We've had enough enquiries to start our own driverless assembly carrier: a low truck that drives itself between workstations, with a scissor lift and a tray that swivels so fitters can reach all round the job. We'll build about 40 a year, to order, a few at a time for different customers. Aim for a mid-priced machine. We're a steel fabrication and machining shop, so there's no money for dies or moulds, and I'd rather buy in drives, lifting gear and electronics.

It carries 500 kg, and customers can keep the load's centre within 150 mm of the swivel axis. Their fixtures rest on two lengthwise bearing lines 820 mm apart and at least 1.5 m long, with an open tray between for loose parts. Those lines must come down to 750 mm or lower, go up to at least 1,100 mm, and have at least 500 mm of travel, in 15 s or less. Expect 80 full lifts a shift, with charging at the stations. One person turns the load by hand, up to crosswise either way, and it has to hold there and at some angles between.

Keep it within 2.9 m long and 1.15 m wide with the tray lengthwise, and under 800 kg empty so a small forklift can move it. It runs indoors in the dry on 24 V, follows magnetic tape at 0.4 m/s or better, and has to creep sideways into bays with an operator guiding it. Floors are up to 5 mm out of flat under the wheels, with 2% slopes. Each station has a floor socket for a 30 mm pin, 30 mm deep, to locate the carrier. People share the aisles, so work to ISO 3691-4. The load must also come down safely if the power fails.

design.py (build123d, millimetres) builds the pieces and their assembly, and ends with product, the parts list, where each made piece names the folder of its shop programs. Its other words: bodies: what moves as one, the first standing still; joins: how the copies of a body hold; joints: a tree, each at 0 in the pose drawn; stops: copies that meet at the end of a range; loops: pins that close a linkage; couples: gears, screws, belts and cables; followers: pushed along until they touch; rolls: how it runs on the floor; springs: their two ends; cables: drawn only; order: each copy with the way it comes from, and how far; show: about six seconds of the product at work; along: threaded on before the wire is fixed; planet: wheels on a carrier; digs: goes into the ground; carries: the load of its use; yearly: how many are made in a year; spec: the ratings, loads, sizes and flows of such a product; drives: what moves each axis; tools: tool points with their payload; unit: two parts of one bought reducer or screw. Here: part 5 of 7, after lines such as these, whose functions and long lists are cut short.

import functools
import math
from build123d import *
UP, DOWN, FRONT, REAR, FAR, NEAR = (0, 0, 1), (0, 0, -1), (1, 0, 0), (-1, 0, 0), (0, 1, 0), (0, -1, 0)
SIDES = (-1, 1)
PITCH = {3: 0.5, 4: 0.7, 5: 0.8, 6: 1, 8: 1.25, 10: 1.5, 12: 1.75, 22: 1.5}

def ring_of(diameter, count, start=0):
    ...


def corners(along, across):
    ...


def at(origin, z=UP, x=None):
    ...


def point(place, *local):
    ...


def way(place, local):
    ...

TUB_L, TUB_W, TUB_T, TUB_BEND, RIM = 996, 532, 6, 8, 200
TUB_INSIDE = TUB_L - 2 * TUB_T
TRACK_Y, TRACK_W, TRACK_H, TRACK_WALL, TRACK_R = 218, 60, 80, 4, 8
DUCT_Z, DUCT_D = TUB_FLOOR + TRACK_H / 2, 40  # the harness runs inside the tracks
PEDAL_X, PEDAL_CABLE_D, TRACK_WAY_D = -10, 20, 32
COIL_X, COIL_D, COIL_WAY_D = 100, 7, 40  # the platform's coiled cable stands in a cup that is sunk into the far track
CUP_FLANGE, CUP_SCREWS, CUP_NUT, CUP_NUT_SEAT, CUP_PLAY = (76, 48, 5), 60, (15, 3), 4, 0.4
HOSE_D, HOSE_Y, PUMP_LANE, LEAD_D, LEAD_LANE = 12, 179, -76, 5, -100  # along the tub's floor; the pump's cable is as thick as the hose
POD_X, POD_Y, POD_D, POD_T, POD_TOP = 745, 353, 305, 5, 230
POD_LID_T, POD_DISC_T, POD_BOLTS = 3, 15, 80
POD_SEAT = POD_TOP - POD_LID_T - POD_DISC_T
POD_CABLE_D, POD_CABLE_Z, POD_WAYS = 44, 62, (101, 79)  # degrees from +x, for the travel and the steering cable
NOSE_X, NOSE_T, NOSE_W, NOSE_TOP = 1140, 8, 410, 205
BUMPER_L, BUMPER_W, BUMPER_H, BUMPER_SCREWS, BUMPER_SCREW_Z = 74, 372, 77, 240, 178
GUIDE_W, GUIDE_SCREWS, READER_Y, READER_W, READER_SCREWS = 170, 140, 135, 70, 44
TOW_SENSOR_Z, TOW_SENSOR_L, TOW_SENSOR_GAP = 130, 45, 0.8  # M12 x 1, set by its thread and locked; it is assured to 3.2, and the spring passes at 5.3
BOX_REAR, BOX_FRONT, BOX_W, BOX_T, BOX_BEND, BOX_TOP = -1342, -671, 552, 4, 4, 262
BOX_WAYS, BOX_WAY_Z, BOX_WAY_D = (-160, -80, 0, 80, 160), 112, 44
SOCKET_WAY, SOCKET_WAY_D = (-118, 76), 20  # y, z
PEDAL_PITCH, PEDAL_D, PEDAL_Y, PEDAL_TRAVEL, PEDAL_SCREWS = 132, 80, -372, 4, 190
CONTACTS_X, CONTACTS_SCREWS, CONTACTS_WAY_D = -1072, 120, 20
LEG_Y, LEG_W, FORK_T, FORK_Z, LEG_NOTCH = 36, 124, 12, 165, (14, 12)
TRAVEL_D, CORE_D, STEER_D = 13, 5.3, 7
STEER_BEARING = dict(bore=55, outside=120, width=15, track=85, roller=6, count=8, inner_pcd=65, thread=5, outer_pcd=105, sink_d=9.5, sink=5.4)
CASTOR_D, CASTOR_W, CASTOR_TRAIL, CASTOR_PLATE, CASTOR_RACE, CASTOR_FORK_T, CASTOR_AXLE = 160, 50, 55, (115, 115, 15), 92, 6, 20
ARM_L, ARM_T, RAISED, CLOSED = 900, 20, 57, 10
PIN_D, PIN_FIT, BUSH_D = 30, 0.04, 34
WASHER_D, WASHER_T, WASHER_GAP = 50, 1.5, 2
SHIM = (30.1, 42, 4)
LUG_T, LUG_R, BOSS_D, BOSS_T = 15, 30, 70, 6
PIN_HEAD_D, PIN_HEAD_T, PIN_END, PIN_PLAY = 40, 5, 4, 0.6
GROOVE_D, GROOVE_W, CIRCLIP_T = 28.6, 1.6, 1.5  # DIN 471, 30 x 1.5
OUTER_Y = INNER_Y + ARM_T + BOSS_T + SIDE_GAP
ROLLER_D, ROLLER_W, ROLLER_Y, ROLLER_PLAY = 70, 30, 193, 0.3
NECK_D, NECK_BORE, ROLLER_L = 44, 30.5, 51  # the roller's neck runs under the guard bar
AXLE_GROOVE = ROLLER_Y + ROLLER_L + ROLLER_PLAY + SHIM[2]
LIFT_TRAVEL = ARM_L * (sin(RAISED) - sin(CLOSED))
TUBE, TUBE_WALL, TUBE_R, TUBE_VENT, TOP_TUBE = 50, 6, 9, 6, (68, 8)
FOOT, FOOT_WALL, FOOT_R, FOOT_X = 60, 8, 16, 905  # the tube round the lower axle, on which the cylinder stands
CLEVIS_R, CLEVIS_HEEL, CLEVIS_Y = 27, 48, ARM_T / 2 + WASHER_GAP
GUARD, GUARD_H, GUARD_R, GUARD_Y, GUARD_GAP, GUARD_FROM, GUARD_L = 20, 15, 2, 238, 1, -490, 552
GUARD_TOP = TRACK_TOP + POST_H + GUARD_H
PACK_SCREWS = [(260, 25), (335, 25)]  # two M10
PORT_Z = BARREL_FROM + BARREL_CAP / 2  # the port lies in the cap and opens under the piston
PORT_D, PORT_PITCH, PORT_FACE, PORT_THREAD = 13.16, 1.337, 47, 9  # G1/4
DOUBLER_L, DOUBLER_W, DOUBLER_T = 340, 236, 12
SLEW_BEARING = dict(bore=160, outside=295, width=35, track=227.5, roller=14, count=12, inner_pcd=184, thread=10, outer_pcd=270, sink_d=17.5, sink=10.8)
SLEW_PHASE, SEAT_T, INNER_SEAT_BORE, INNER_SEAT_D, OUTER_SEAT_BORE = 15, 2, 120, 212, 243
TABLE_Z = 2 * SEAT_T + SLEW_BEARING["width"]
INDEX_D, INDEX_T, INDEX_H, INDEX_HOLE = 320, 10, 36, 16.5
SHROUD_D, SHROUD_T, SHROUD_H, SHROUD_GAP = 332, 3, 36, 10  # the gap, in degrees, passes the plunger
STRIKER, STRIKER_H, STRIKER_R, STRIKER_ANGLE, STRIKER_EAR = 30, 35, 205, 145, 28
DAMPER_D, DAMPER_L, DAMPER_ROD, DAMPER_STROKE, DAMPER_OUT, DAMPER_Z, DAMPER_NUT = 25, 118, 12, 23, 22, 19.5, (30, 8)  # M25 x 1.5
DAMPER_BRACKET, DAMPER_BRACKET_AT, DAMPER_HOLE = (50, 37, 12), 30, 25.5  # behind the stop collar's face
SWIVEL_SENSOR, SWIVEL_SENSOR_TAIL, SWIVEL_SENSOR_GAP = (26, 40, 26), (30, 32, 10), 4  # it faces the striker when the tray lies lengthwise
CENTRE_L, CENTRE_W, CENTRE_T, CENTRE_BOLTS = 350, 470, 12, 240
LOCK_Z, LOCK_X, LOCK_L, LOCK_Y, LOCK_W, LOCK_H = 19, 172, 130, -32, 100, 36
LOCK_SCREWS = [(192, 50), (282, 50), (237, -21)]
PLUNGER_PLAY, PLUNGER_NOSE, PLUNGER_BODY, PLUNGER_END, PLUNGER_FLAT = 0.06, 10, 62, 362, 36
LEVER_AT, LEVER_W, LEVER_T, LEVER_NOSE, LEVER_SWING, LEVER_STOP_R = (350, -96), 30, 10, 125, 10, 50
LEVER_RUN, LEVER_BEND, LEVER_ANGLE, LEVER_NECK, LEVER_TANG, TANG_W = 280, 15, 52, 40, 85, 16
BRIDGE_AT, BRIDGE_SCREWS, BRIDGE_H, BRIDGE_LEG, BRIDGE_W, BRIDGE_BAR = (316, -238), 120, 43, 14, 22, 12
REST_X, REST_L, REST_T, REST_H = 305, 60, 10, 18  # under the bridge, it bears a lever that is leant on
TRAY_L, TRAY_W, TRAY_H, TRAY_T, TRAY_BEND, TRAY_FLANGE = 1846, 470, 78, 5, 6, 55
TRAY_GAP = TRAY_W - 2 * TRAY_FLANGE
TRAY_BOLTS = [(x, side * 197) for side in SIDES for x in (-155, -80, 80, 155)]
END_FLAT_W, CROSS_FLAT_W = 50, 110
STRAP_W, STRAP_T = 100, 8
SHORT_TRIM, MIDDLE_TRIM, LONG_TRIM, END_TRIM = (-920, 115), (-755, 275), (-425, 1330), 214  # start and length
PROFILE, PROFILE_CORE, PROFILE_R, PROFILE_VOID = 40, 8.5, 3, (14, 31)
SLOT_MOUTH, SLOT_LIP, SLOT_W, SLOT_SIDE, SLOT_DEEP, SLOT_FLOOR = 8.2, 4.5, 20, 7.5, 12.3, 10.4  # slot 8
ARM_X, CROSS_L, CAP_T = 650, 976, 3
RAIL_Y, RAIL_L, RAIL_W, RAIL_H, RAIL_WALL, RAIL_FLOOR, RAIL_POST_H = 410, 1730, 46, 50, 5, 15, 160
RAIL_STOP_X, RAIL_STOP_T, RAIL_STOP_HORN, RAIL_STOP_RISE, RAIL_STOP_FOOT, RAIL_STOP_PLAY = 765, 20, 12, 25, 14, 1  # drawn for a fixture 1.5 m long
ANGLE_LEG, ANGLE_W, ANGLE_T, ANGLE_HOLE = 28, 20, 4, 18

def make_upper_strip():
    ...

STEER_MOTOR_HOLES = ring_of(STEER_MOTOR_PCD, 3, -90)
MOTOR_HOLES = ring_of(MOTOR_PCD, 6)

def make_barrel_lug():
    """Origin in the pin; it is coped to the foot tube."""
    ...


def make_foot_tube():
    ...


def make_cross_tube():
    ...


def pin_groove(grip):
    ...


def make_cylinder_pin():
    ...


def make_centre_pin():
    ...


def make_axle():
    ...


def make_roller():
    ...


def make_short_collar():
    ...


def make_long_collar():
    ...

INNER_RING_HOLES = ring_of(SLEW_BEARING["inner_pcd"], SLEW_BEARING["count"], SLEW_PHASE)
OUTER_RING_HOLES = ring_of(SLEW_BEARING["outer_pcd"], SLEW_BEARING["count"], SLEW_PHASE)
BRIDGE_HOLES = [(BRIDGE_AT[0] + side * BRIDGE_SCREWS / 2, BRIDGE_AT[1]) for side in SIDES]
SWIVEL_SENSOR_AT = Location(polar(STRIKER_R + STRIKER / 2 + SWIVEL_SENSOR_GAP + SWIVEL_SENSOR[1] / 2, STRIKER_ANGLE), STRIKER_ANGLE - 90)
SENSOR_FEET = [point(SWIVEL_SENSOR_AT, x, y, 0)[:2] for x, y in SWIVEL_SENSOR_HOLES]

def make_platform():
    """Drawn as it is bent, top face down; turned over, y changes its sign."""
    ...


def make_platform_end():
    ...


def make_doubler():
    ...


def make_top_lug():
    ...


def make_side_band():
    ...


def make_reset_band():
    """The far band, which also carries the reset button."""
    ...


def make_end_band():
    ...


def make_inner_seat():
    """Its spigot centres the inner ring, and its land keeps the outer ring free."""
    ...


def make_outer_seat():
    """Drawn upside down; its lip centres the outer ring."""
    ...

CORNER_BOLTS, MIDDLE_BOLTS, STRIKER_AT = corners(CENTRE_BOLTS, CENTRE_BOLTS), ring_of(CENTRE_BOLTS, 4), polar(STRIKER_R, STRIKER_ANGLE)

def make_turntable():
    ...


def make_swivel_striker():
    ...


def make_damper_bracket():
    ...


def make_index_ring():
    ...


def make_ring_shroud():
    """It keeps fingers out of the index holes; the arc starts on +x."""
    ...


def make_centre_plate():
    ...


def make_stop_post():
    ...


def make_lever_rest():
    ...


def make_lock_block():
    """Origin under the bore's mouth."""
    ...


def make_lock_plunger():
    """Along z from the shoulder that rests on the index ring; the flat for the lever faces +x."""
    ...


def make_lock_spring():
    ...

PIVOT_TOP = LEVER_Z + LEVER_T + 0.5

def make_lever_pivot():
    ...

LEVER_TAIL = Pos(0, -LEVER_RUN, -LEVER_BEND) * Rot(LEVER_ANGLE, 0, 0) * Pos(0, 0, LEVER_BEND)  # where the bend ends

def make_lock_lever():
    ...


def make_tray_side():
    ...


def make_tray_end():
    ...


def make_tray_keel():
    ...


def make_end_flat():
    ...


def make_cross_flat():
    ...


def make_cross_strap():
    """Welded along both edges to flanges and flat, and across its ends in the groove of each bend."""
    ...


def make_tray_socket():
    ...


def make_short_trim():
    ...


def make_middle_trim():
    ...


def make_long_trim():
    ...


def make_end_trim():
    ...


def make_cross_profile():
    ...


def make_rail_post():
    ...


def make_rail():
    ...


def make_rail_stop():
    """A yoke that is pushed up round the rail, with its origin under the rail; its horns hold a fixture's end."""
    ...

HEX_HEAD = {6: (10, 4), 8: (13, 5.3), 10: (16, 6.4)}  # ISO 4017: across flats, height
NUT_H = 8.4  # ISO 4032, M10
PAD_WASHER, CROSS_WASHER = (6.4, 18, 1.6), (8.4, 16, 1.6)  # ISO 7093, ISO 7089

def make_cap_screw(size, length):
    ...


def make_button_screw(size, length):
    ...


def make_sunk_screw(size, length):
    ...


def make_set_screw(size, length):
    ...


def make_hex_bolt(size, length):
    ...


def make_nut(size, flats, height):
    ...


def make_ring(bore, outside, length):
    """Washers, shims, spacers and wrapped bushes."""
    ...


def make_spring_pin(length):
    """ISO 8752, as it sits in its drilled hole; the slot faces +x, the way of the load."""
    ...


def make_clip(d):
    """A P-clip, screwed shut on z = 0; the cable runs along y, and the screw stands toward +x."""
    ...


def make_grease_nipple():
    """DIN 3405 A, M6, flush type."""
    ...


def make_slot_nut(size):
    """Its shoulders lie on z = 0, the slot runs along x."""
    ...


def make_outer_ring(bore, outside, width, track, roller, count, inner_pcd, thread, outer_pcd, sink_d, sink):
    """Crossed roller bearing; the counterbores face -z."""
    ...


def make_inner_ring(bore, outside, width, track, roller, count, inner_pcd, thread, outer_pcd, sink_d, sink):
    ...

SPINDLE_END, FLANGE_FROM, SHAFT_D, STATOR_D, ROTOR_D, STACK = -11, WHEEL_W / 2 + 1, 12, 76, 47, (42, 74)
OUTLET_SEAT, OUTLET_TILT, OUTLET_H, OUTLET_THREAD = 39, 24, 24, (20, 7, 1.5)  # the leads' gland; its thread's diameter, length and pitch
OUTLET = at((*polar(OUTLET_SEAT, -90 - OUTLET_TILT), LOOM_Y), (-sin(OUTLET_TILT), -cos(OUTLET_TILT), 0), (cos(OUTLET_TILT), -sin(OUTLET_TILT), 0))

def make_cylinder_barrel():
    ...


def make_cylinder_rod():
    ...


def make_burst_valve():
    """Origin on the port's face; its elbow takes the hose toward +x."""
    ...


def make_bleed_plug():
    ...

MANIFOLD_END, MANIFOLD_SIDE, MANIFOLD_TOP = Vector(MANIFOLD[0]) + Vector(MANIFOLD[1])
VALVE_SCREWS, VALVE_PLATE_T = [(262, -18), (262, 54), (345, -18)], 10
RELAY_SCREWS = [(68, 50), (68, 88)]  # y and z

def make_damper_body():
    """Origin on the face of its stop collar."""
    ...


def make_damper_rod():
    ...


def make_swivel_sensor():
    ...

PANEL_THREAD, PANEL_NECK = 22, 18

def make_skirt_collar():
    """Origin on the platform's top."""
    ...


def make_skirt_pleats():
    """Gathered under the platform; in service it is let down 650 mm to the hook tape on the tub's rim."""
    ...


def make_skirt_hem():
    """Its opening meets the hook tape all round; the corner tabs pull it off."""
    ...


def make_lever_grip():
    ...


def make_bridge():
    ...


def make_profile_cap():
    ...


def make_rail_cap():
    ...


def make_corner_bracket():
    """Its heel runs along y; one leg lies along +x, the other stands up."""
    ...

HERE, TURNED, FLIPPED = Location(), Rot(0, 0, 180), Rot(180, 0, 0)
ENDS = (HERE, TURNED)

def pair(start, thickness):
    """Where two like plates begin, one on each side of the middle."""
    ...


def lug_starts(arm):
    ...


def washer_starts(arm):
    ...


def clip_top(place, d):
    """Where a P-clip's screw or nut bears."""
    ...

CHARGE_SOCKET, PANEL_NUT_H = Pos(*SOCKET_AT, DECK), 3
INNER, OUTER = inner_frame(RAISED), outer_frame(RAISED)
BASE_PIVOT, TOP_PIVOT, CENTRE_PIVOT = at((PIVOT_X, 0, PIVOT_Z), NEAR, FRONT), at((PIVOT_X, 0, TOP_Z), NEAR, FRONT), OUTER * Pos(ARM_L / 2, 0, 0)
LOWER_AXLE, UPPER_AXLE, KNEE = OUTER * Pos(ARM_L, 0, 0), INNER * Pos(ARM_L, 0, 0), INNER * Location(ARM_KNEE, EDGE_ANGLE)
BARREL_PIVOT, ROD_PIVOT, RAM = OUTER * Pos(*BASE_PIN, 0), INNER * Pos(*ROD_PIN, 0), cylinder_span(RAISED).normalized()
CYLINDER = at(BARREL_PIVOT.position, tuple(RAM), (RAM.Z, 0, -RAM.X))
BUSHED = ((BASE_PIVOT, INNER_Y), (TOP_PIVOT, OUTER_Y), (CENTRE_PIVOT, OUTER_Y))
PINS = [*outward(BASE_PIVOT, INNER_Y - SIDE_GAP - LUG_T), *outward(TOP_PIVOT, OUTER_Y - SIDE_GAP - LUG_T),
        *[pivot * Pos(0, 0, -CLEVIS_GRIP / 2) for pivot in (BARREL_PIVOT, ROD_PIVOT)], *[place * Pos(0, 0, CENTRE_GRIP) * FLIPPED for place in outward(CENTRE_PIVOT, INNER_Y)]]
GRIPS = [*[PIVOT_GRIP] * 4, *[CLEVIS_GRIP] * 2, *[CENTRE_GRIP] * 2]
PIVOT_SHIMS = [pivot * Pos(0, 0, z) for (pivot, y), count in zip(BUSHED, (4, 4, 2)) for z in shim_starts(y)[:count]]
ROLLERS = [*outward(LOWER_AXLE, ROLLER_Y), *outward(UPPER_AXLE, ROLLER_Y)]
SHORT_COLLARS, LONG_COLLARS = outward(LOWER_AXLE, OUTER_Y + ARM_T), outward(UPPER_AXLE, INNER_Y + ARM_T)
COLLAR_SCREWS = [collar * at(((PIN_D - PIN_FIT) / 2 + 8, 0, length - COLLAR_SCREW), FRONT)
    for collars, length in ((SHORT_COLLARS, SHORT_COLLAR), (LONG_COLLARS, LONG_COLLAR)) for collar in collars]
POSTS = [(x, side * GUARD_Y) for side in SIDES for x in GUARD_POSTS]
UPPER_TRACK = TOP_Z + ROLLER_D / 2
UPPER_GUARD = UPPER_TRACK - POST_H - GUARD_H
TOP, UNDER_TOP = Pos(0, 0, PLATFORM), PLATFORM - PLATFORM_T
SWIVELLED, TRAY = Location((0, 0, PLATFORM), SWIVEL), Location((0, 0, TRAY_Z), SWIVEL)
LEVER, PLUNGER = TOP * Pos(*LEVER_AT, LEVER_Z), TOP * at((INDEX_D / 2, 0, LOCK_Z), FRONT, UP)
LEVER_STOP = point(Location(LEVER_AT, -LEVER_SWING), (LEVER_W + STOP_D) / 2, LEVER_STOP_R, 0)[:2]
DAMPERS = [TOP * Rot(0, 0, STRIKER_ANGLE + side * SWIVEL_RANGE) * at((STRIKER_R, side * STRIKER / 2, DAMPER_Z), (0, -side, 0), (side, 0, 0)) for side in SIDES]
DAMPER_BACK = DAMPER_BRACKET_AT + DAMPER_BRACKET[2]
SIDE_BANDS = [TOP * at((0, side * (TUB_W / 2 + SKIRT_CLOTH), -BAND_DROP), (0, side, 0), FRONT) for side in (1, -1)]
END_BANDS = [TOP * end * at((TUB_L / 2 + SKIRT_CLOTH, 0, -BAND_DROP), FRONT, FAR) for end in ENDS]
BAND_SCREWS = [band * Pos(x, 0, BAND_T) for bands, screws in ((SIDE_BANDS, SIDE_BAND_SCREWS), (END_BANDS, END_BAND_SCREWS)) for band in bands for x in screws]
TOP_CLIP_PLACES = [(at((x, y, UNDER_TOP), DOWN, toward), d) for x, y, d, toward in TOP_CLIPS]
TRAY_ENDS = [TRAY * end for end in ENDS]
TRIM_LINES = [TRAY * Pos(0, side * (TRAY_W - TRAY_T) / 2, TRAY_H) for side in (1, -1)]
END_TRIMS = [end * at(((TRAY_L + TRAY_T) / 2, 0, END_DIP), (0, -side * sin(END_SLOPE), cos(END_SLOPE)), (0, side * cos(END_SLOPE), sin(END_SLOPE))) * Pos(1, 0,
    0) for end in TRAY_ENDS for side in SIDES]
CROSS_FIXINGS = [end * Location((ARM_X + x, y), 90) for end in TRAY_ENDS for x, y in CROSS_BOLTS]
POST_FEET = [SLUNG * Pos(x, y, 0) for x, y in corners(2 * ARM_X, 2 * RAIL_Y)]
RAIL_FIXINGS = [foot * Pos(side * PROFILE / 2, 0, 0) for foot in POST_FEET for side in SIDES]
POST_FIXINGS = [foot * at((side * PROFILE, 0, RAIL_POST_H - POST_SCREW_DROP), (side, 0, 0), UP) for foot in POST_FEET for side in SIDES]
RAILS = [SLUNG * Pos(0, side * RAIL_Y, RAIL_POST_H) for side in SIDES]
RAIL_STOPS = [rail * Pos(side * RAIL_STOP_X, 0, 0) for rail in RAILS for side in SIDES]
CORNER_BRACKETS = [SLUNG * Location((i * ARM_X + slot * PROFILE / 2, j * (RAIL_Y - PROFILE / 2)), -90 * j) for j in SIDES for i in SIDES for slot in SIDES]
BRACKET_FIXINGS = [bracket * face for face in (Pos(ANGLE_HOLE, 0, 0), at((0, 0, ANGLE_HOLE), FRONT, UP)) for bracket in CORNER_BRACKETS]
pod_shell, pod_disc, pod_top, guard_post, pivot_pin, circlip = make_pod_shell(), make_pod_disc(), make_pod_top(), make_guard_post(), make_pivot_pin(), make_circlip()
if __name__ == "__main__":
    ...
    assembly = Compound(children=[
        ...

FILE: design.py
        OUTER * Pos(*TOP_TUBE, 0) * make_cross_tube(),  # Cross tube-1
        OUTER * Pos(FOOT_X, 0, 0) * make_foot_tube(),  # Foot tube-1
        *[BARREL_PIVOT * Pos(0, 0, z) * make_barrel_lug() for z in pair(CLEVIS_Y, LUG_T)],  # Barrel lug
        *[pivot * Pos(0, 0, z) * make_ring(PIN_D, BUSH_D, ARM_T) for pivot, y in BUSHED for z in pair(y, ARM_T)],  # Arm bush
        *[pivot * Pos(0, 0, z) * make_ring(PIN_D + 0.5, WASHER_D, WASHER_T) for pivot, y in BUSHED for z in washer_starts(y)],  # Thrust washer
        *[place * make_ring(*SHIM) for place in PIVOT_SHIMS],  # Pivot shim
        *[place * pivot_pin for place in PINS[:4]],  # Pivot pin
        *[place * make_cylinder_pin() for place in PINS[4:6]],  # Cylinder pin
        *[place * make_centre_pin() for place in PINS[6:]],  # Centre pin
        *[place * at((0, 0, -PIN_HEAD_T), DOWN) * make_grease_nipple() for place in PINS[6:]],  # Grease nipple
        *[place * Pos(0, 0, grip + PIN_PLAY / 2) * make_ring(*SHIM) for place, grip in zip(PINS, GRIPS)],  # Pin shim
        *[place * Pos(0, 0, pin_groove(grip) + (GROOVE_W - CIRCLIP_T) / 2) * circlip for place, grip in zip(PINS, GRIPS)],  # Pin circlip
        *[place * make_axle() for place in (LOWER_AXLE, UPPER_AXLE)],  # Axle
        *[place * make_short_collar() for place in SHORT_COLLARS],  # Short collar
        *[place * make_long_collar() for place in LONG_COLLARS],  # Long collar
        *[place * make_set_screw(5, 8) for place in COLLAR_SCREWS],  # Collar screw
        *[place * make_roller() for place in ROLLERS],  # Roller
        *[place * make_ring(PIN_D, BUSH_D, ROLLER_W) for place in ROLLERS],  # Roller bush
        *[place * Pos(0, 0, ROLLER_L + ROLLER_PLAY) * make_ring(*SHIM) for place in ROLLERS],  # Roller shim
        *[place * Pos(0, 0, AXLE_GROOVE - ROLLER_Y + (GROOVE_W - CIRCLIP_T) / 2) * circlip for place in ROLLERS],  # Axle circlip
        CYLINDER * make_cylinder_barrel(),  # Cylinder barrel-1
        CYLINDER * make_cylinder_rod(),  # Cylinder rod-1
        CYLINDER * at((0, PORT_FACE, PORT_Z), FAR) * make_burst_valve(),  # Burst valve-1
        CYLINDER * at((0, -PORT_FACE, PORT_Z), NEAR) * make_bleed_plug(),  # Bleed plug-1

        TOP * FLIPPED * make_platform(),  # Platform-1
        *[TOP * end * at((TUB_INSIDE / 2, 0, 0), FRONT, NEAR) * make_platform_end() for end in ENDS],  # Platform end
        Pos(0, 0, UNDER_TOP - DOUBLER_T) * make_doubler(),  # Doubler-1
        *[Pos(GUARD_FROM, side * TRACK_Y - TRACK_W / 2, UPPER_TRACK) * make_upper_strip() for side in SIDES],  # Upper strip
        *[at((x, y, GUARD_TOP + LIFT_TRAVEL + 2 * HEX_HEAD[10][1]), DOWN) * make_hex_bolt(10, 100) for x, y in POSTS],  # Down stop
        *[at((x, y, UPPER_GUARD), DOWN) * make_nut(10, HEX_HEAD[10][0], NUT_H) for x, y in POSTS],  # Lock nut
        *[TOP_PIVOT * Pos(0, 0, z) * make_top_lug() for z in lug_starts(OUTER_Y)],  # Top lug
        TOP * make_skirt_collar(),  # Skirt collar-1
        TOP * make_skirt_pleats(),  # Skirt pleats-1
        TOP * make_skirt_hem(),  # Skirt hem-1
        SIDE_BANDS[0] * make_reset_band(),  # Reset band-1
        SIDE_BANDS[1] * make_side_band(),  # Side band-1
        *[place * make_end_band() for place in END_BANDS],  # End band
        *[place * make_button_screw(6, 12) for place in BAND_SCREWS],  # Band screw
        TOP * SWIVEL_SENSOR_AT * make_swivel_sensor(),  # Swivel sensor-1
        *[TOP * Pos(x, y, SWIVEL_SENSOR_TAIL[2]) * make_cap_screw(4, 16) for x, y in SENSOR_FEET],  # Swivel sensor screw
        *[place * make_clip(d) for place, d in TOP_CLIP_PLACES if d == LEAD_D],  # Platform clip
        *[place * make_clip(d) for place, d in TOP_CLIP_PLACES if d == COIL_D],  # Trunk clip
        *[clip_top(*clip) * make_cap_screw(4, 8) for clip in TOP_CLIP_PLACES],  # Platform clip screw
        TOP * Pos(*LEVER_STOP, 0) * make_stop_post(),  # Stop post-1
        *[place * Pos(-DAMPER_BRACKET[0] / 2, -DAMPER_Z, -DAMPER_BACK) * make_damper_bracket() for place in DAMPERS],  # Damper bracket
        *[place * make_damper_body() for place in DAMPERS],  # Damper body
        *[place * make_damper_rod() for place in DAMPERS],  # Damper rod
        *[place * Pos(0, 0, -z) * make_nut(DAMPER_D, *DAMPER_NUT) for place in DAMPERS for z in (DAMPER_BRACKET_AT, DAMPER_BACK + DAMPER_NUT[1])],  # Damper nut
        TOP * Rot(0, 0, SHROUD_GAP / 2) * make_ring_shroud(),  # Ring shroud-1
        TOP * make_inner_seat(),  # Inner seat-1
        TOP * Location((0, 0, SEAT_T), SLEW_PHASE) * make_inner_ring(**SLEW_BEARING),  # Slewing inner ring-1
        *[at((x, y, UNDER_TOP - DOUBLER_T), DOWN) * make_cap_screw(10, 40) for x, y in INNER_RING_HOLES],  # Inner ring screw
        SWIVELLED * Location((0, 0, SEAT_T), SLEW_PHASE) * make_outer_ring(**SLEW_BEARING),  # Slewing outer ring-1
        *[SWIVELLED * at((x, y, SEAT_T + SLEW_BEARING["sink"]), DOWN) * make_cap_screw(10, 40) for x, y in OUTER_RING_HOLES],  # Outer ring screw
        SWIVELLED * Pos(0, 0, TABLE_Z) * FLIPPED * make_outer_seat(),  # Outer seat-1
        SWIVELLED * Pos(0, 0, TABLE_Z) * make_turntable(),  # Turntable-1
        SWIVELLED * Pos(0, 0, TABLE_Z - INDEX_H) * make_index_ring(),  # Index ring-1
        SWIVELLED * Location((*STRIKER_AT, TABLE_Z - STRIKER_H), STRIKER_ANGLE) * make_swivel_striker(),  # Swivel striker-1
        TRAY * Pos(0, 0, -CENTRE_T) * make_centre_plate(),  # Centre plate-1
        *[TRAY * Pos(x, y, 0) * make_sunk_screw(12, 25) for x, y in CORNER_BOLTS],  # Corner screw
        *[TRAY * Pos(x, y, 0) * make_sunk_screw(10, 25) for x, y in MIDDLE_BOLTS],  # Middle screw
        TOP * Pos(LOCK_X, 0, 0) * make_lock_block(),  # Lock block-1
        *[at((x, y, UNDER_TOP), DOWN) * make_cap_screw(8, 20) for x, y in LOCK_SCREWS],  # Lock screw
        PLUNGER * make_lock_plunger(),  # Lock plunger-1
        PLUNGER * Pos(0, 0, PLUNGER_BODY) * make_lock_spring(),  # Lock spring-1
        TOP * Pos(LEVER_AT[0], 0, LOCK_Z - 7) * make_spring_pin(16),  # Plunger pin-1
        TOP * Pos(REST_X, BRIDGE_AT[1] - REST_T / 2, 0) * make_lever_rest(),  # Lever rest-1
        TOP * Pos(*LEVER_AT, 0) * make_lever_pivot(),  # Lever pivot-1
        LEVER * make_lock_lever(),  # Lock lever-1
        LEVER * LEVER_TAIL * at((0, -LEVER_NECK, LEVER_T / 2), NEAR, FRONT) * make_lever_grip(),  # Lever grip-1
        TOP * Pos(*LEVER_AT, PIVOT_TOP) * make_ring(8.4, 24, 2),  # Lever washer-1
        TOP * Pos(*LEVER_AT, PIVOT_TOP + 2) * make_button_screw(8, 12),  # Lever screw-1
        TOP * Pos(*BRIDGE_AT, 0) * make_bridge(),  # Bridge-1
        *[at((x, y, UNDER_TOP), DOWN) * make_cap_screw(6, 20) for x, y in BRIDGE_HOLES],  # Bridge screw

        *[end * Pos(0, TRAY_W / 2, 0) * make_tray_side() for end in TRAY_ENDS],  # Tray side
        *[end * at((TRAY_L / 2, 0, 0), FRONT, FAR) * make_tray_end() for end in TRAY_ENDS],  # Tray end
        *[end * at((TRAY_L / 2 - TRAY_T, 0, 0), FRONT, FAR) * make_tray_keel() for end in TRAY_ENDS],  # Tray keel
        *[end * Pos(TRAY_L / 2 - END_FLAT_W, -TRAY_GAP / 2, 0) * make_end_flat() for end in TRAY_ENDS],  # End flat
        *[end * Pos(ARM_X - CROSS_FLAT_W / 2, -TRAY_GAP / 2, 0) * make_cross_flat() for end in TRAY_ENDS],  # Cross flat
        *[end * Pos(ARM_X - STRAP_W / 2, -TRAY_W / 2, -STRAP_T) * make_cross_strap() for end in TRAY_ENDS],  # Cross strap
        TRAY * Pos((TRAY_L - END_FLAT_W) / 2, 0, TRAY_T) * make_tray_socket(),  # Tray socket-1
        *[TRAY * Pos(x, y, TRAY_T) * make_hex_bolt(10, 16) for x, y in TRAY_BOLTS],  # Tray bolt
        *[line * Pos(SHORT_TRIM[0], 0, 0) * make_short_trim() for line in TRIM_LINES],  # Short trim
        *[line * Pos(MIDDLE_TRIM[0], 0, 0) * make_middle_trim() for line in TRIM_LINES],  # Middle trim
        *[line * Pos(LONG_TRIM[0], 0, 0) * make_long_trim() for line in TRIM_LINES],  # Long trim
        *[place * make_end_trim() for place in END_TRIMS],  # End trim
        *[end * at((ARM_X, 0, -STRAP_T - PROFILE / 2), NEAR, FRONT) * make_cross_profile() for end in TRAY_ENDS],  # Cross profile
        *[end * at((ARM_X, side * CROSS_L / 2, -STRAP_T - PROFILE / 2), (0, side, 0), FRONT) * make_profile_cap() for end in TRAY_ENDS for side in SIDES],  # Profile cap
        *[place * Pos(0, 0, -STRAP_T - SLOT_LIP) * make_slot_nut(8) for place in CROSS_FIXINGS],  # Cross nut
        *[place * Pos(0, 0, TRAY_T) * make_ring(*CROSS_WASHER) for place in CROSS_FIXINGS],  # Cross washer
        *[place * Pos(0, 0, TRAY_T + CROSS_WASHER[2]) * make_hex_bolt(8, 25) for place in CROSS_FIXINGS],  # Cross bolt
        *[foot * make_rail_post() for foot in POST_FEET],  # Rail post
        *[place * Pos(0, 0, -SLOT_LIP) * make_slot_nut(8) for place in POST_FIXINGS],  # Post nut
        *[place * make_button_screw(8, 10) for place in POST_FIXINGS],  # Post screw
        *[place * make_rail_stop() for place in RAIL_STOPS],  # Rail stop
        *[place * Pos(0, 0, SLOT_LIP) * FLIPPED * make_slot_nut(8) for place in RAIL_STOPS],  # Rail stop nut
        *[place * Pos(0, 0, -RAIL_STOP_FOOT) * FLIPPED * make_hex_bolt(8, 25) for place in RAIL_STOPS],  # Rail stop bolt
        *[place * make_rail() for place in RAILS],  # Rail
        *[place * end * at((RAIL_L / 2, 0, 0), FRONT, FAR) * make_rail_cap() for place in RAILS for end in ENDS],  # Rail cap
        *[place * Pos(0, 0, RAIL_POST_H + SLOT_LIP) * FLIPPED * make_slot_nut(8) for place in RAIL_FIXINGS],  # Rail nut
        *[place * Pos(0, 0, SLOT_DEEP - PROFILE) * FLIPPED * make_cap_screw(8, 200) for place in RAIL_FIXINGS],  # Rail screw
        *[place * make_corner_bracket() for place in CORNER_BRACKETS],  # Corner bracket
        *[place * Pos(0, 0, -SLOT_LIP) * make_slot_nut(6) for place in BRACKET_FIXINGS],  # Corner nut
        *[place * Pos(0, 0, ANGLE_T) * make_button_screw(6, 14) for place in BRACKET_FIXINGS],  # Corner bracket screw
    ])


# ---------------------------------------------------------------- the product


def some(name, first, last=None):
    """Copies 1 to first, or first to last."""
    return [f"{name}-{k}" for k in (range(first, last + 1) if last else range(1, first + 1))]


def share(name, each, n):
    """The copies that belong to the n-th of several like units."""
    return some(name, (n - 1) * each + 1, n * each)


def each(n, *names):
    return [f"{name}-{n}" for name in names]


def made(names, material, finish):
    return {name: {"folder": name.lower().replace(" ", "_"), "material": material, "finish": finish} for name in names}


def bought(name, grams, finish, material="steel", **more):
    return {"bought": name, "grams": grams, "finish": finish, "material": material, **more}


def tapped(size, places, start, end):
    return [{"male": False, "d": size, "pitch": PITCH[size], "from": [x, y, start], "to": [x, y, end]} for x, y in places]


def stud(size, length, pitch=None):
    return [{"male": True, "d": size, "pitch": pitch or PITCH[size], "from": [0, 0, 0], "to": [0, 0, -length]}]


def put(copies, toward=UP, travel=300):
    return {"put": [copies] if isinstance(copies, str) else copies, "from": list(toward), "travel": travel}


def first(*copies):
    return {"put": list(copies)}


def axial(name, places, travel, side=1, start=1):
    """Each copy comes along the z axis of its own place."""
    return [put(f"{name}-{k}", way(place, (0, 0, side)), travel) for k, place in enumerate(places, start)]


def joint(name, kind, on, moves, place, axis=UP, **more):
    return {"name": name, "type": kind, "on": on, "moves": moves, "at": list(place.position), "axis": list(way(place, axis)), **more}


def joined(kind, *pairs):
    return [[a, b, kind] for a, others in pairs for b in ([others] if isinstance(others, str) else others)]


ORANGE, S235, S355 = "#f0600a paint", "mild steel S235", "structural steel S355"
HUB_DRIVE = "brushless hub motor 24 V 400 W with planetary reducer 45:1, spring brake 2 N m, safety encoder, flying leads and polyurethane tyre 150 x 50"
GEAR_MOTOR = "planetary gear motor 56 mm, 24 V 60 W, 100:1, with bearing nose for 2 kN radial, shaft 14 and multi-turn absolute safety encoder"
CASTOR = "heavy-duty swivel castor 160 x 50, polyurethane, 800 kg, tapped plate 80 x 80"
SPRUNG_CASTOR = "spring-loaded swivel castor 160 x 50, polyurethane, 800 kg, tapped plate 80 x 80, 1400 N at working height, 57 N/mm, 12 mm travel"
LIMIT_SWITCH = "limit switch with roller plunger, 24 V, 6 mm travel, on a slotted foot"
RAM_NAME = "single-acting hydraulic cylinder 70/40 x 165, 200 bar, bushed eyes 30"
FOOT_SWITCH, ISOLATOR = "double foot switch, raise and lower, 24 V, IP65", "battery isolator switch 24 V 200 A"
SKIRT = "pleated lift table skirt 1100 x 600, coated fabric"
STEER_RING, SLEW_RING = "bolted crossed roller bearing 55 x 120 x 15, static 29.5 kN", "bolted crossed roller bearing 160 x 295 x 35, static 173 kN"
DAMPER = "self-compensating hydraulic shock absorber M25 x 1.5, stroke 23, 100 J, with stop collar and side-load adaptor"
LOWERING_PULL = "pull knob for a lowering valve, 22 mm fixing, 10 mm travel, with its Bowden cable"
SLOT_NUT = "slide-in T-slot nut, slot 8, M{}, 18 long"

# Every screw but the lid's knobs and the down stops goes in with medium threadlocker, which is not listed as a join
STANDARD = {
    "ISO4762 M4x8": ["Clip screw", "Platform clip screw", "Wall clip screw"], "ISO4762 M4x10": ["Scanner screw", "Fork clip screw"],
    "ISO4762 M4x14": ["Isolator screw", "Cup screw", "Drum screw"], "ISO4762 M4x16": ["Swivel sensor screw"],
    "ISO4762 M5x10": ["Module screw", "Junction screw", "Foot switch screw", "Limit screw", "Lift sensor screw"],
    "ISO4762 M5x12": ["Sensor screw"], "ISO4762 M5x20": ["Gear screw", "Steering motor screw"], "ISO4762 M5x25": ["Fork screw"], "ISO4762 M6x16": ["Contact screw"],
    "ISO4762 M6x20": ["Plate screw", "Travel screw", "Bridge screw", "Valve screw", "Relay screw"],
    "ISO4762 M8x12": ["Steering stop"], "ISO4762 M8x20": ["Lock screw"], "ISO4762 M8x190": ["Battery screw"], "ISO4762 M8x200": ["Rail screw"],
    "ISO4762 M10x20": ["Pod screw"], "ISO4762 M10x40": ["Inner ring screw", "Outer ring screw"],
    "ISO7045 M3x6": ["Board screw"], "ISO7380 M6x12": ["Band screw"], "ISO7380 M6x14": ["Bracket screw", "Corner bracket screw"], "ISO7380 M8x12": ["Lever screw"],
    "ISO7380 M8x10": ["Post screw"], "ISO7380 M8x16": ["Pin stop screw"], "ISO10642 M5x12": ["Guide screw"], "ISO10642 M10x25": ["Middle screw"], "ISO10642 M12x25": ["Corner screw"],
    "ISO10642 M12x80": ["Cap screw"], "ISO4017 M8x20": ["Bumper bolt"], "ISO4017 M8x25": ["Cross bolt", "Rail stop bolt"], "ISO4017 M10x16": ["Tray bolt"], "ISO4017 M10x20": ["Pack bolt"],
    "ISO4017 M10x30": ["Guard bolt"], "ISO4017 M10x100": ["Down stop"], "ISO4032 M10": ["Lock nut"], "ISO4035 M12x1": ["Sensor nut"],
    "ISO4026 M4x6": ["Pinion screw"], "ISO4026 M5x8": ["Collar screw"], "GLAND M12": ["Cable gland"],
    "ISO7089 M8": ["Cross washer"], "STANDOFF M3x12": ["Standoff"]}
DARK_SCREWS = ("Pod screw", "Middle screw", "Corner screw", "Band screw", "Lever screw", "Pin stop screw")

PIECES = {
    **made(["Tub", "Tub end", "Track tube", "Guard post", "Pod shell", "Pod disc", "Pod strut", "Plain apron", "Side apron", "Nose apron", "Nose plate", "Cross rib",
        "Centre rib", "Nose rib", "Brace rib",
            "Sensor bracket", "Hood", "Hood floor", "Box shell", "Box front", "Box floor", "Vent strip", "Lid ledge", "Lid handle", "Battery frame", "Platform",
                "Platform end", "Doubler", "Stop post",
            "Turntable", "Index ring", "Ring shroud", "Centre plate", "Lock block", "Lock lever", "Lever pivot", "Pin cap", "Tray side", "Tray end", "Tray keel",
                "End flat", "Cross flat", "Tray socket",
            "Pod top", "Front deck", "Rear deck", "Lid", "Cable hanger", "Lever rest", "Stop apron", "Cable shelf", "Lid lip", "Inner seat", "Outer seat",
            "Cup track", "Vent cowl", "Swivel striker", "Damper bracket", "Cross strap", "Stop mast", "Mast strap"], S235, ORANGE),
    **made(["Lower strip", "Upper strip", "Base lug", "Top lug", "Pin sleeve", "Fork plate", "Fork leg", "Fork gusset", "Inner arm", "Outer arm", "Centre boss",
        "Lower web", "Upper web",
            "Web rib", "Rod lug", "Barrel lug", "Cross tube", "Foot tube", "Steering peg", "Cup strip", "Rail stop"], S355, ORANGE),
    **made(["Battery clamp", "Short collar", "Long collar"], S235, "zinc steel"),
    **made(["Guard bar"], "steel C45", "zinc steel"),
    **made(["Side band", "Reset band", "End band", "Pod shield", "Cable drum", "Drum spoke"], S235, "black paint"),
    **made(["Service pin", "Steering hub", "Steering gear", "Front pin", "Lock plunger"], "steel C45", "blackened steel"),
    **made(["Steering pinion"], "alloy steel 42CrMo4", "blackened steel"),
    **made(["Pivot pin", "Cylinder pin", "Roller"], "steel C45", "steel"),
    **made(["Centre pin"], "steel C45", ORANGE),
    **made(["Axle"], "hardened shaft steel", "steel"),
    **made(["Pin spring", "Lock spring"], "spring steel", "steel"),
    **made(["Side pad", "Nose pad"], "acetal (POM)", "#e4e2da plastic"),
    **made(["Short trim", "Middle trim", "Long trim", "End trim"], "rubber EPDM", "black rubber"),
    **made(["Cross profile", "Rail post", "Rail"], "aluminium 6063-T6", "aluminium"),
    **made(["Control plate"], "aluminium 5052-H32", "aluminium"),
    **made(["Coil cup"], "PA12", "black plastic"),
    **made(["Lift board"], "FR4", "green plastic"),
    **{name: {"bought": size, **({"finish": "blackened steel"} if name in DARK_SCREWS else {})} for size, names in STANDARD.items() for name in names},
    "Pad bolt": bought("hex flange bolt M6 x 20, class 8.8, zinc plated, DIN 6921", 8.9, "zinc steel", "steel, class 8.8", threads=stud(6, 20)),
    "Pad washer": bought("large or penny washer ISO7093 M6, 18 x 1.6, zinc steel", 2.8, "zinc steel"),
    "Lever washer": bought("large or penny washer ISO7093 M8, 24 x 2, zinc steel", 6, "blackened steel"),
    "Plate spacer": bought("round spacer M6 x 8, bore 6.4, outside 12, aluminium", 2, "aluminium", "aluminium"),
    "Plunger pin": bought("slotted spring pin ISO 8752 6 x 16, heavy duty", 2, "blackened steel", "spring steel"),
    **{name: bought(f"nylon P-clip {d} mm, 10 wide, M4, black", grams, "black plastic", "PA6", flexible=True)
       for name, d, grams in (
           ("Hose clip", HOSE_D, 1), ("Lead clip", LEAD_D, 0.6), ("Platform clip", LEAD_D, 0.6), ("Travel clip", TRAVEL_D, 1), ("Steering clip", STEER_D, 0.7),
           ("Trunk clip", COIL_D, 0.7))},
    "Panel nut": bought("thin panel nut M22x1.5, hexagon 27, 3 thick, brass", 6, "brass", "brass", threads=tapped(22, [(0, 0)], 0, PANEL_NUT_H)),
    **{name: bought(SLOT_NUT.format(size), 9, "zinc steel", threads=tapped(size, [(0, 0)], 1.2, -6.4))
        for name, size in (("Cross nut", 8), ("Rail nut", 8), ("Post nut", 8), ("Rail stop nut", 8), ("Corner nut", 6))},
    **{name: bought("shaft circlip DIN 471 30 x 1.5, groove 28.6 x 1.6", 3.2, "blackened steel", "spring steel", flexible=True) for name in ("Pin circlip",
        "Axle circlip")},
    **{name: bought(f"rubber grommet for a {hole} mm hole in a {wall} mm wall", grams, "black rubber", "rubber EPDM") for name, hole, wall, grams in (
        ("Tub grommet", DUCT_D, TUB_T, 6), ("Box grommet", BOX_WAY_D, BOX_T, 6), ("Pod grommet", POD_CABLE_D, POD_T, 6),
        ("Pedal grommet", PEDAL_CABLE_D, TUB_T, 2), ("Socket grommet", SOCKET_WAY_D, BOX_T, 2))},
    "Arm bush": bought("wrapped composite bush 30 x 34 x 20", 30, "steel"),
    "Roller bush": bought("wrapped composite bush 30 x 34 x 30", 45, "steel"),
    "Pin bush": bought("wrapped composite bush 45 x 50 x 20", 56, "steel"),
    "Thrust washer": bought("composite thrust washer 30.5 x 50 x 1.5, PTFE on steel", 14, "steel"),
    **{name: bought("pack of shim rings 30 x 42, steel, DIN 988, 4 thick", 21, "steel") for name in ("Pivot shim", "Pin shim", "Roller shim")},
    "Grease nipple": bought("flush grease nipple M6, DIN 3405 A", 2, "zinc steel", threads=stud(6, 6)),
    "Damper body": bought(DAMPER, 290, "blackened steel", threads=stud(DAMPER_D, DAMPER_L, 1.5)),
    "Damper rod": bought(DAMPER, 60, "steel"),
    "Damper nut": bought("lock nut M25 x 1.5, hexagon 30, 8 thick", 18, "blackened steel", threads=[
        {"male": False, "d": DAMPER_D, "pitch": 1.5, "from": [0, 0, 0], "to": [0, 0, DAMPER_NUT[1]]}]),
    "Gland nut": bought("lock nut for a cable gland M12 x 1.5, hexagon 15, 3 thick, brass", 2, "nickel-plated", "brass", threads=[
        {"male": False, "d": 12, "pitch": 1.5, "from": [0, 0, 0], "to": [0, 0, CUP_NUT[1]]}]),
    "Steering outer ring": bought(STEER_RING, 631, "steel"),
    "Steering inner ring": bought(STEER_RING, 369, "steel", threads=tapped(5, ring_of(STEER_BEARING["inner_pcd"], STEER_BEARING["count"]), 0, STEER_BEARING["width"])),
    "Slewing outer ring": bought(SLEW_RING, 6546, "steel"),
    "Slewing inner ring": bought(SLEW_RING, 4854, "steel", threads=tapped(10, ring_of(SLEW_BEARING["inner_pcd"], SLEW_BEARING["count"]), 0, SLEW_BEARING["width"])),
    "Travel housing": bought(HUB_DRIVE, 2400, "dark grey paint", threads=tapped(6, MOTOR_HOLES, LEG_Y, FLANGE_FROM)),
    "Travel stator": bought(HUB_DRIVE, 640, "copper"),
    "Travel rotor": bought(HUB_DRIVE, 520, "steel"),
    "Travel brake": bought(HUB_DRIVE, 620, "zinc steel"),
    "Travel encoder": bought(HUB_DRIVE, 210, "black paint", "aluminium", threads=[
        {"male": False, "d": OUTLET_THREAD[0], "pitch": OUTLET_THREAD[2], "from": point(OUTLET, 0, 0, 0), "to": point(OUTLET, 0, 0, -OUTLET_THREAD[1] - 1)}]),
    "Travel gland": bought("brass cable gland M20 x 1.5 with four-hole seal, IP68", 47, "nickel-plated", "brass", threads=stud(*OUTLET_THREAD)),
    "Wheel hub": bought(HUB_DRIVE, 2700, "dark grey paint"),
    "Drive tyre": bought(HUB_DRIVE, 420, "#8a5a2b plastic", "polyurethane"),
    "Steering motor": bought(GEAR_MOTOR, 1450, "black paint", threads=tapped(5, STEER_MOTOR_HOLES, 0, -10)),
    "Steering shaft": bought(GEAR_MOTOR, 70, "steel"),
    **{name: bought(unit, 1950, "zinc steel", threads=tapped(10, corners(POD_BOLTS, POD_BOLTS), POD_SEAT, POD_SEAT - CASTOR_PLATE[2]))
       for name, unit in (("Castor plate", CASTOR), ("Sprung plate", SPRUNG_CASTOR))},
    "Castor fork": bought(CASTOR, 1640, "zinc steel"),
    "Castor wheel": bought(CASTOR, 3400, "#8a5a2b plastic"),
    "Sprung fork": bought(SPRUNG_CASTOR, 2300, "zinc steel"),
    "Sprung arm": bought(SPRUNG_CASTOR, 1250, "zinc steel"),
    "Castor spring": bought(SPRUNG_CASTOR, 130, "blackened steel", "spring steel"),
    "Sprung wheel": bought(SPRUNG_CASTOR, 3400, "#8a5a2b plastic"),
    "Cylinder barrel": bought(RAM_NAME, 3900, ORANGE, threads=[
        {"male": False, "d": PORT_D, "pitch": PORT_PITCH, "from": [0, side * PORT_FACE, PORT_Z],
            "to": [0, side * (PORT_FACE - PORT_THREAD - 1), PORT_Z]} for side in SIDES]),
    "Cylinder rod": bought(RAM_NAME, 3250, "chrome"),
    "Burst valve": bought("hose-burst valve G1/4 with swivel elbow", 220, "zinc steel", threads=stud(PORT_D, PORT_THREAD, PORT_PITCH)),
    "Bleed plug": bought("bleed plug G1/4 with bonded seal", 25, "zinc steel", threads=stud(PORT_D, PORT_THREAD, PORT_PITCH)),
    "Power pack": bought("hydraulic power pack 24 V 0.8 kW, 3 l/min, 115 bar, 2.5 l tank, filled", 13500, "black paint", threads=[
        *tapped(10, PACK_SCREWS, 0, 22), *tapped(6, VALVE_SCREWS, MANIFOLD_TOP, MANIFOLD_TOP - 14),
        *[{"male": False, "d": 6, "pitch": 1, "from": [MANIFOLD_END, y, z], "to": [MANIFOLD_END - 14, y, z]} for y, z in RELAY_SCREWS]]),
    "Valve block": bought("lift valve block with check, relief, flow and 24 V lowering valve with cable-pull override", 2600, "zinc steel"),
    "Lowering pull": bought(LOWERING_PULL, 160, "zinc steel", threads=stud(22, PANEL_NECK)),
    "Lowering knob": bought(LOWERING_PULL, 25, "red plastic", "PA6 on steel"),
    "Pump relay": bought("motor start relay 24 V 150 A with cover", 350, "#b3231b plastic", "PA6"),
    "Limit switch": bought(LIMIT_SWITCH, 140, "black plastic", "PBT-GF30"),
    "Limit plunger": bought(LIMIT_SWITCH, 30, "steel"),
    "Safety scanner": bought("safety laser scanner 24 V 6 W, 190 degrees, switched protective fields to 3 m, 70 ms, two safety outputs", 700, "black plastic",
        "aluminium"),
    "Pin sensor": bought("flush inductive sensor M12 x 1, 24 V, range 4, make and break outputs", 30, "steel", threads=[
        {"male": True, "d": 12, "pitch": 1, "from": [0, 0, TOW_SENSOR_L], "to": [0, 0, 0]}]),
    "Lift sensor": bought("inductive safety sensor 40 x 40, 24 V, enable zone 4 to 20, two safety outputs, on a foot", 190, "black plastic", "PBT-GF30"),
    "Swivel sensor": bought("inductive safety sensor 24 V, range 8, two safety outputs", 45, "black plastic", "PBT-GF30"),
    "Junction box": bought("passive junction box for two-channel safety devices, five ways and a trunk, IP67", 140, "black plastic", "PA6"),
    "Foot switch": bought(FOOT_SWITCH, 1400, "black paint", "aluminium", threads=tapped(5, [(side * PEDAL_SCREWS / 2, 0) for side in SIDES], 0, 7)),
    "Pedal": bought(FOOT_SWITCH, 110, "black plastic", "PA6"),
    "Bumper": bought("foam safety bumper 372 x 77 x 74 with two-channel contact strip, 24 V", 1300, "#242629 plastic", "foam on an aluminium rail", threads=[
        {"male": False, "d": 8, "pitch": 1.25, "from": [0, side * BUMPER_SCREWS / 2, BUMPER_SCREW_Z - NOSE_TOP],
            "to": [14, side * BUMPER_SCREWS / 2, BUMPER_SCREW_Z - NOSE_TOP]} for side in SIDES]),
    "Guide sensor": bought("magnetic guide sensor 24 V, CANopen", 260, "black plastic", "aluminium",
        threads=tapped(5, [(0, side * GUIDE_SCREWS / 2) for side in SIDES], 0, -10)),
    "Tag reader": bought("RFID floor tag reader 24 V, CANopen", 130, "black plastic", "PBT-GF30",
        threads=tapped(5, [(0, side * READER_SCREWS / 2) for side in SIDES], 0, -10)),
    "Battery": bought("sealed AGM battery 12 V 60 Ah", 19500, "dark grey plastic", "lead in ABS"),
    "Terminal boot": bought("insulating boot for a battery post 18 and cable 25 mm2", 6, "black rubber", "rubber EPDM"),
    "Battery liner": bought("self-adhesive foam tape 8 x 3", 6, "black rubber", "foam"),
    "Charge contacts": bought("floor charging collector, two poles, 24 V 40 A", 380, "copper", "copper on PA6",
        threads=tapped(6, [(0, side * CONTACTS_SCREWS / 2) for side in SIDES], 0, -12)),
    "Servo amplifier": bought("two-axis servo amplifier 24 V, 20 A and 60 A peak, with brake output and release input, safe torque off, safe encoder outputs and CANopen", 780,
        "black paint", "aluminium"),
    "Vehicle controller": bought("vehicle controller 24 V with CAN, serial port and radio", 420, "grey paint", "aluminium"),
    "Safety relay": bought("configurable two-channel safety controller 24 V, 28 inputs, 12 outputs, speed and position monitor for four encoders, monitored reset "
                           "and contactor feedback", 620, "yellow plastic", "PA6"),
    "Main contactor": bought("DC contactor 24 V 200 A with mirror contact and precharge", 480, "black plastic", "PA6"),
    "Main fuse": bought("covered fuse block 24 V: main fuse 150 A, charging fuse 15 A and minus bar", 260, "black plastic", "PA6"),
    "Distributor": bought("two-pole distributor 24 V 200 A, a plus and a minus bar, with a fuse for each way", 380, "grey plastic", "PA6"),
    "Charge relay": bought("two-pole charging relay 24 V 50 A", 180, "black plastic", "PA6"),
    "Isolator": bought(ISOLATOR, 260, "black plastic", "PA6"),
    "Isolator key": bought(ISOLATOR, 15, "black plastic", "PA6"),
    "Stop button": bought("emergency stop button 22 mm with long neck, two break contacts, 24 V", 60, "red plastic", "PA6", threads=stud(22, PANEL_NECK)),
    "Reset button": bought("push button 22 mm, momentary, one make contact, 24 V", 45, "#1f5fbf plastic", "PA6", threads=stud(22, PANEL_NECK)),
    "Brake key": bought("key switch 22 mm, spring return, two make contacts, 24 V", 60, "black plastic", "PA6", threads=stud(22, PANEL_NECK)),
    "Warning lamp": bought("amber LED warning lamp with buzzer, 22 mm fixing, 24 V 2 W", 60, "#ffb000 plastic", "PC", threads=stud(22, PANEL_NECK)),
    "Aerial": bought("puck aerial 2.4 and 5 GHz, 22 mm fixing", 55, "black plastic", "ABS", threads=stud(22, PANEL_NECK)),
    "Charge socket": bought("capped charging socket 24 V 15 A with pilot contact, 22 mm fixing", 30, "black plastic", "PA6", threads=stud(22, PANEL_NECK)),
    "Pendant socket": bought("capped socket for a pendant with three-position enabling switch, 24 V, 22 mm fixing", 30, "black plastic", "PA6", threads=stud(22, PANEL_NECK)),
    "Lid knob": bought("round knob 30 with stud M8 x 12", 22, "black plastic", "bakelite", threads=stud(8, 12)),
    "Hook tape": bought("self-adhesive hook tape 20 mm", 35, "black plastic", "PA6"),
    "Skirt collar": bought(SKIRT, 600, "#1d1e21 plastic", "fabric"),
    "Skirt pleats": bought(SKIRT, 1500, "#d9600f plastic", "fabric"),
    "Skirt hem": bought(SKIRT, 800, "black plastic", "fabric"),
    "Lever grip": bought("push-on grip 30 x 92 for flat bar 16 x 10", 55, "black plastic", "PVC"),
    "Bridge": bought("bridge handle 120, tapped M6", 70, "black plastic", "PA6-GF30", threads=tapped(6, [(side * BRIDGE_SCREWS / 2, 0) for side in SIDES], 0, 16)),
    "Profile cap": bought("end cap for profile 40 x 80", 10, "black plastic", "PA6"),
    "Mast plug": bought("end plug for tube 80 x 60 x 4", 30, "black plastic", "PA6"),
    "Rail cap": bought("end cap for handrail profile 46 x 50", 12, "black plastic", "PA6"),
    "Corner bracket": bought("die-cast corner bracket 28 x 28 x 20 for slot 8", 14, "aluminium", "aluminium"),
}

HUB_DRIVE_FIXED = ("Travel housing", "Travel stator", "Travel brake", "Travel encoder")
UNITS = ((1, "front"), (2, "rear"))
BODIES = {"chassis": ["Tub-1"]}
for n, end in UNITS:
    BODIES |= {
        f"{end} fork": [*each(n, "Fork plate", "Fork leg", "Steering hub", "Steering inner ring", "Steering peg", "Steering motor", "Travel gland", *HUB_DRIVE_FIXED),
                        *share("Fork gusset", 2, n), *share("Fork screw", 8, n), *share("Travel screw", 6, n), *share("Steering motor screw", 3, n),
                        f"Travel clip-{n}", *share("Steering clip", 3, n), *share("Fork clip screw", 4, n),
                        f"Cable drum-{n}", *share("Drum spoke", 4, n), *share("Drum screw", 4, n)],
        f"{end} wheel": each(n, "Wheel hub", "Drive tyre"), f"{end} rotor": each(n, "Travel rotor"),
        f"{end} pinion": each(n, "Steering shaft", "Steering pinion", "Pinion screw"),
        f"limit plunger {n}": each(n, "Limit plunger"), f"pedal {n}": each(n, "Pedal"), f"damper rod {n}": each(n, "Damper rod")}
BODIES |= {
    "castor 1": ["Castor fork-1"], "castor wheel 1": ["Castor wheel-1"],
    "castor 2": ["Sprung fork-1", *some("Castor spring", 2)], "castor arm": ["Sprung arm-1"], "castor wheel 2": ["Sprung wheel-1"],
    "inner frame": [*some("Inner arm", 2), *some("Centre boss", 2), "Lower web-1", "Upper web-1", "Web rib-1", *some("Rod lug", 2), *some("Arm bush", 2),
        *some("Thrust washer", 9, 12), "Axle-2",
                    *some("Long collar", 2), *[copy for name in ("Collar screw", "Roller shim", "Axle circlip") for copy in share(name, 2, 2)],
                    "Cylinder pin-2", *some("Centre pin", 2), *some("Grease nipple", 2), *some("Pivot shim", 9, 10), *some("Pin shim", 6, 8), *some("Pin circlip", 6, 8)],
    "outer frame": [*some("Outer arm", 2), "Cross tube-1", "Foot tube-1", *some("Barrel lug", 2), *some("Arm bush", 3, 6), "Axle-1", *some("Short collar", 2),
                    *[copy for name in ("Collar screw", "Roller shim", "Axle circlip") for copy in share(name, 2, 1)], "Cylinder pin-1", *each(5, "Pin shim", "Pin circlip")],
    **{f"roller {k}": each(k, "Roller", "Roller bush") for k in range(1, 5)},
    "barrel": each(1, "Cylinder barrel", "Burst valve", "Bleed plug"), "rod": ["Cylinder rod-1"],
    "platform": [*each(1, "Platform", "Doubler", "Skirt collar", "Skirt pleats", "Skirt hem", "Ring shroud", "Inner seat", "Slewing inner ring", "Lock block",
                       "Lock spring", "Lever pivot", "Lever washer", "Lever screw", "Lever rest", "Bridge", "Stop post", "Side band", "Reset band", "Reset button", "Trunk clip"),
                 *[copy for name in ("Platform end", "Upper strip", "End band", "Bridge screw", "Damper bracket", "Damper body") for copy in some(name, 2)],
                 *[copy for name in ("Guard post", "Thrust washer", "Pivot shim") for copy in some(name, 5, 8)],
                 *[copy for name in ("Guard bar", "Pivot pin", "Pin shim", "Pin circlip", "Stop button", "Junction screw") for copy in some(name, 3, 4)],
                 *some("Down stop", 4), *some("Lock nut", 4), *some("Top lug", 4), *some("Damper nut", 4), *some("Band screw", 10), *some("Inner ring screw", 12),
                 *some("Lock screw", 3), *some("Panel nut", 10, 12), "Junction box-2", "Swivel sensor-1",
                 *some("Swivel sensor screw", 2), *some("Platform clip", 7), *some("Platform clip screw", 8)],
    "tray": [*each(1, "Slewing outer ring", "Outer seat", "Turntable", "Index ring", "Swivel striker", "Centre plate", "Tray socket"),
        *some("Outer ring screw", 12),
             *[copy for name in ("Tray side", "Tray end", "Tray keel", "End flat", "Cross flat", "Cross strap", "Short trim", "Middle trim", "Long trim", "Cross profile",
                 "Rail") for copy in some(name, 2)],
             *[copy for name in ("Corner screw", "Middle screw", "End trim", "Profile cap", "Rail post", "Rail cap", "Rail stop", "Rail stop nut", "Rail stop bolt") for copy in some(name, 4)],
             *[copy for name in ("Tray bolt", "Cross nut", "Cross washer", "Cross bolt", "Rail nut", "Rail screw", "Corner bracket", "Post nut", "Post screw")
               for copy in some(name, 8)], *some("Corner nut", 16), *some("Corner bracket screw", 16)],
    "lever": each(1, "Lock lever", "Lever grip"), "plunger": each(1, "Lock plunger", "Plunger pin"), "front pin": each(1, "Front pin", "Pin cap", "Cap screw"),
    "isolator key": ["Isolator key-1"], "lowering knob": ["Lowering knob-1"]}

NOSE_SIDES = ["Nose apron-1", "Stop apron-1"]
TRACKS, STRIPS = ["Track tube-1", "Cup track-1"], ["Lower strip-1", "Cup strip-1"]
FRONT_PODS, REAR_PODS = ["Pod shell-1", "Pod shell-4"], ["Pod shell-2", "Pod shell-3"]
JOINS = [
    *joined(  # MAG fillet welds
        "weld", ("Tub-1", [*some("Tub end", 2), *TRACKS, *some("Base lug", 4), *some("Plain apron", 2), *some("Side apron", 2), "Hood floor-1", "Hood-1"]),
        ("Tub end-1", [*some("Base lug", 4), *TRACKS, "Front deck-1"]), ("Tub end-2", [*TRACKS, "Rear deck-1"]),
        ("Tub-1", ["Front deck-1", "Rear deck-1"]), ("Front deck-1", some("Cable hanger", 4)), ("Hood floor-1", "Hood-1"),
        *[(STRIPS[n - 1], [TRACKS[n - 1], *share("Guard post", 2, n)]) for n in (1, 2)],
        *[(f"Pod shell-{k}", each(k, "Pod disc", "Pod top")) for k in range(1, 5)],
        ("Front deck-1", [*FRONT_PODS, *some("Plain apron", 2), *NOSE_SIDES, *some("Brace rib", 2),
            *each(1, "Nose plate", "Pin sleeve", "Cross rib", "Centre rib", "Nose rib")]),
        ("Pod shell-1", each(1, "Plain apron", "Nose apron", "Cross rib")), ("Pod shell-4", ["Plain apron-2", "Stop apron-1", "Cross rib-1"]),
        *[(f"Pod shell-{n}", [f"Pod shield-{n}", *share("Cable shelf", 2, n)]) for n in (1, 2)],
        *[(f"Pod strut-{k}", [f"Pod shell-{pod}", f"Tub end-{n}", deck])
            for k, pod, n, deck in ((1, 1, 1, "Front deck-1"), (2, 4, 1, "Front deck-1"), (3, 3, 2, "Rear deck-1"), (4, 2, 2, "Rear deck-1"))],
        ("Nose plate-1", [*NOSE_SIDES, "Nose rib-1"]), ("Pin sleeve-1", [*some("Brace rib", 2), "Centre rib-1", "Nose rib-1"]),
        ("Rear deck-1", [*REAR_PODS, *some("Side apron", 2), "Box front-1"]), ("Pod shell-3", "Side apron-1"), ("Pod shell-2", "Side apron-2"),
        *[(copy, REAR_PODS) for copy in each(1, "Box front", "Box floor", "Box shell")], ("Box floor-1", ["Box shell-1", "Box front-1", "Battery frame-1"]),
        ("Box shell-1", ["Stop mast-1", "Mast strap-1"]), ("Stop mast-1", "Mast strap-1"),
        ("Box front-1", [*some("Vent strip", 2), "Lid ledge-1", "Vent cowl-1"]), ("Pod shell-2", "Vent strip-1"), ("Pod shell-3", "Vent strip-2"),
        ("Lid-1", ["Lid handle-1", "Lid lip-1"]),
        *[(f"Fork {part}-{n}", [*others, *share("Fork gusset", 2, n)]) for n in (1, 2) for part, others in (("plate", each(n, "Fork leg", "Steering peg")), ("leg", []))],
        *[(f"Cable drum-{n}", share("Drum spoke", 4, n)) for n in (1, 2)],
        *[(f"Inner arm-{n}", [f"Centre boss-{n}", "Lower web-1", "Upper web-1", "Web rib-1"]) for n in (1, 2)],
        ("Upper web-1", ["Web rib-1", *some("Rod lug", 2)]), ("Web rib-1", some("Rod lug", 2)),
        *[(f"Outer arm-{n}", ["Cross tube-1", "Foot tube-1"]) for n in (1, 2)], ("Foot tube-1", some("Barrel lug", 2)),
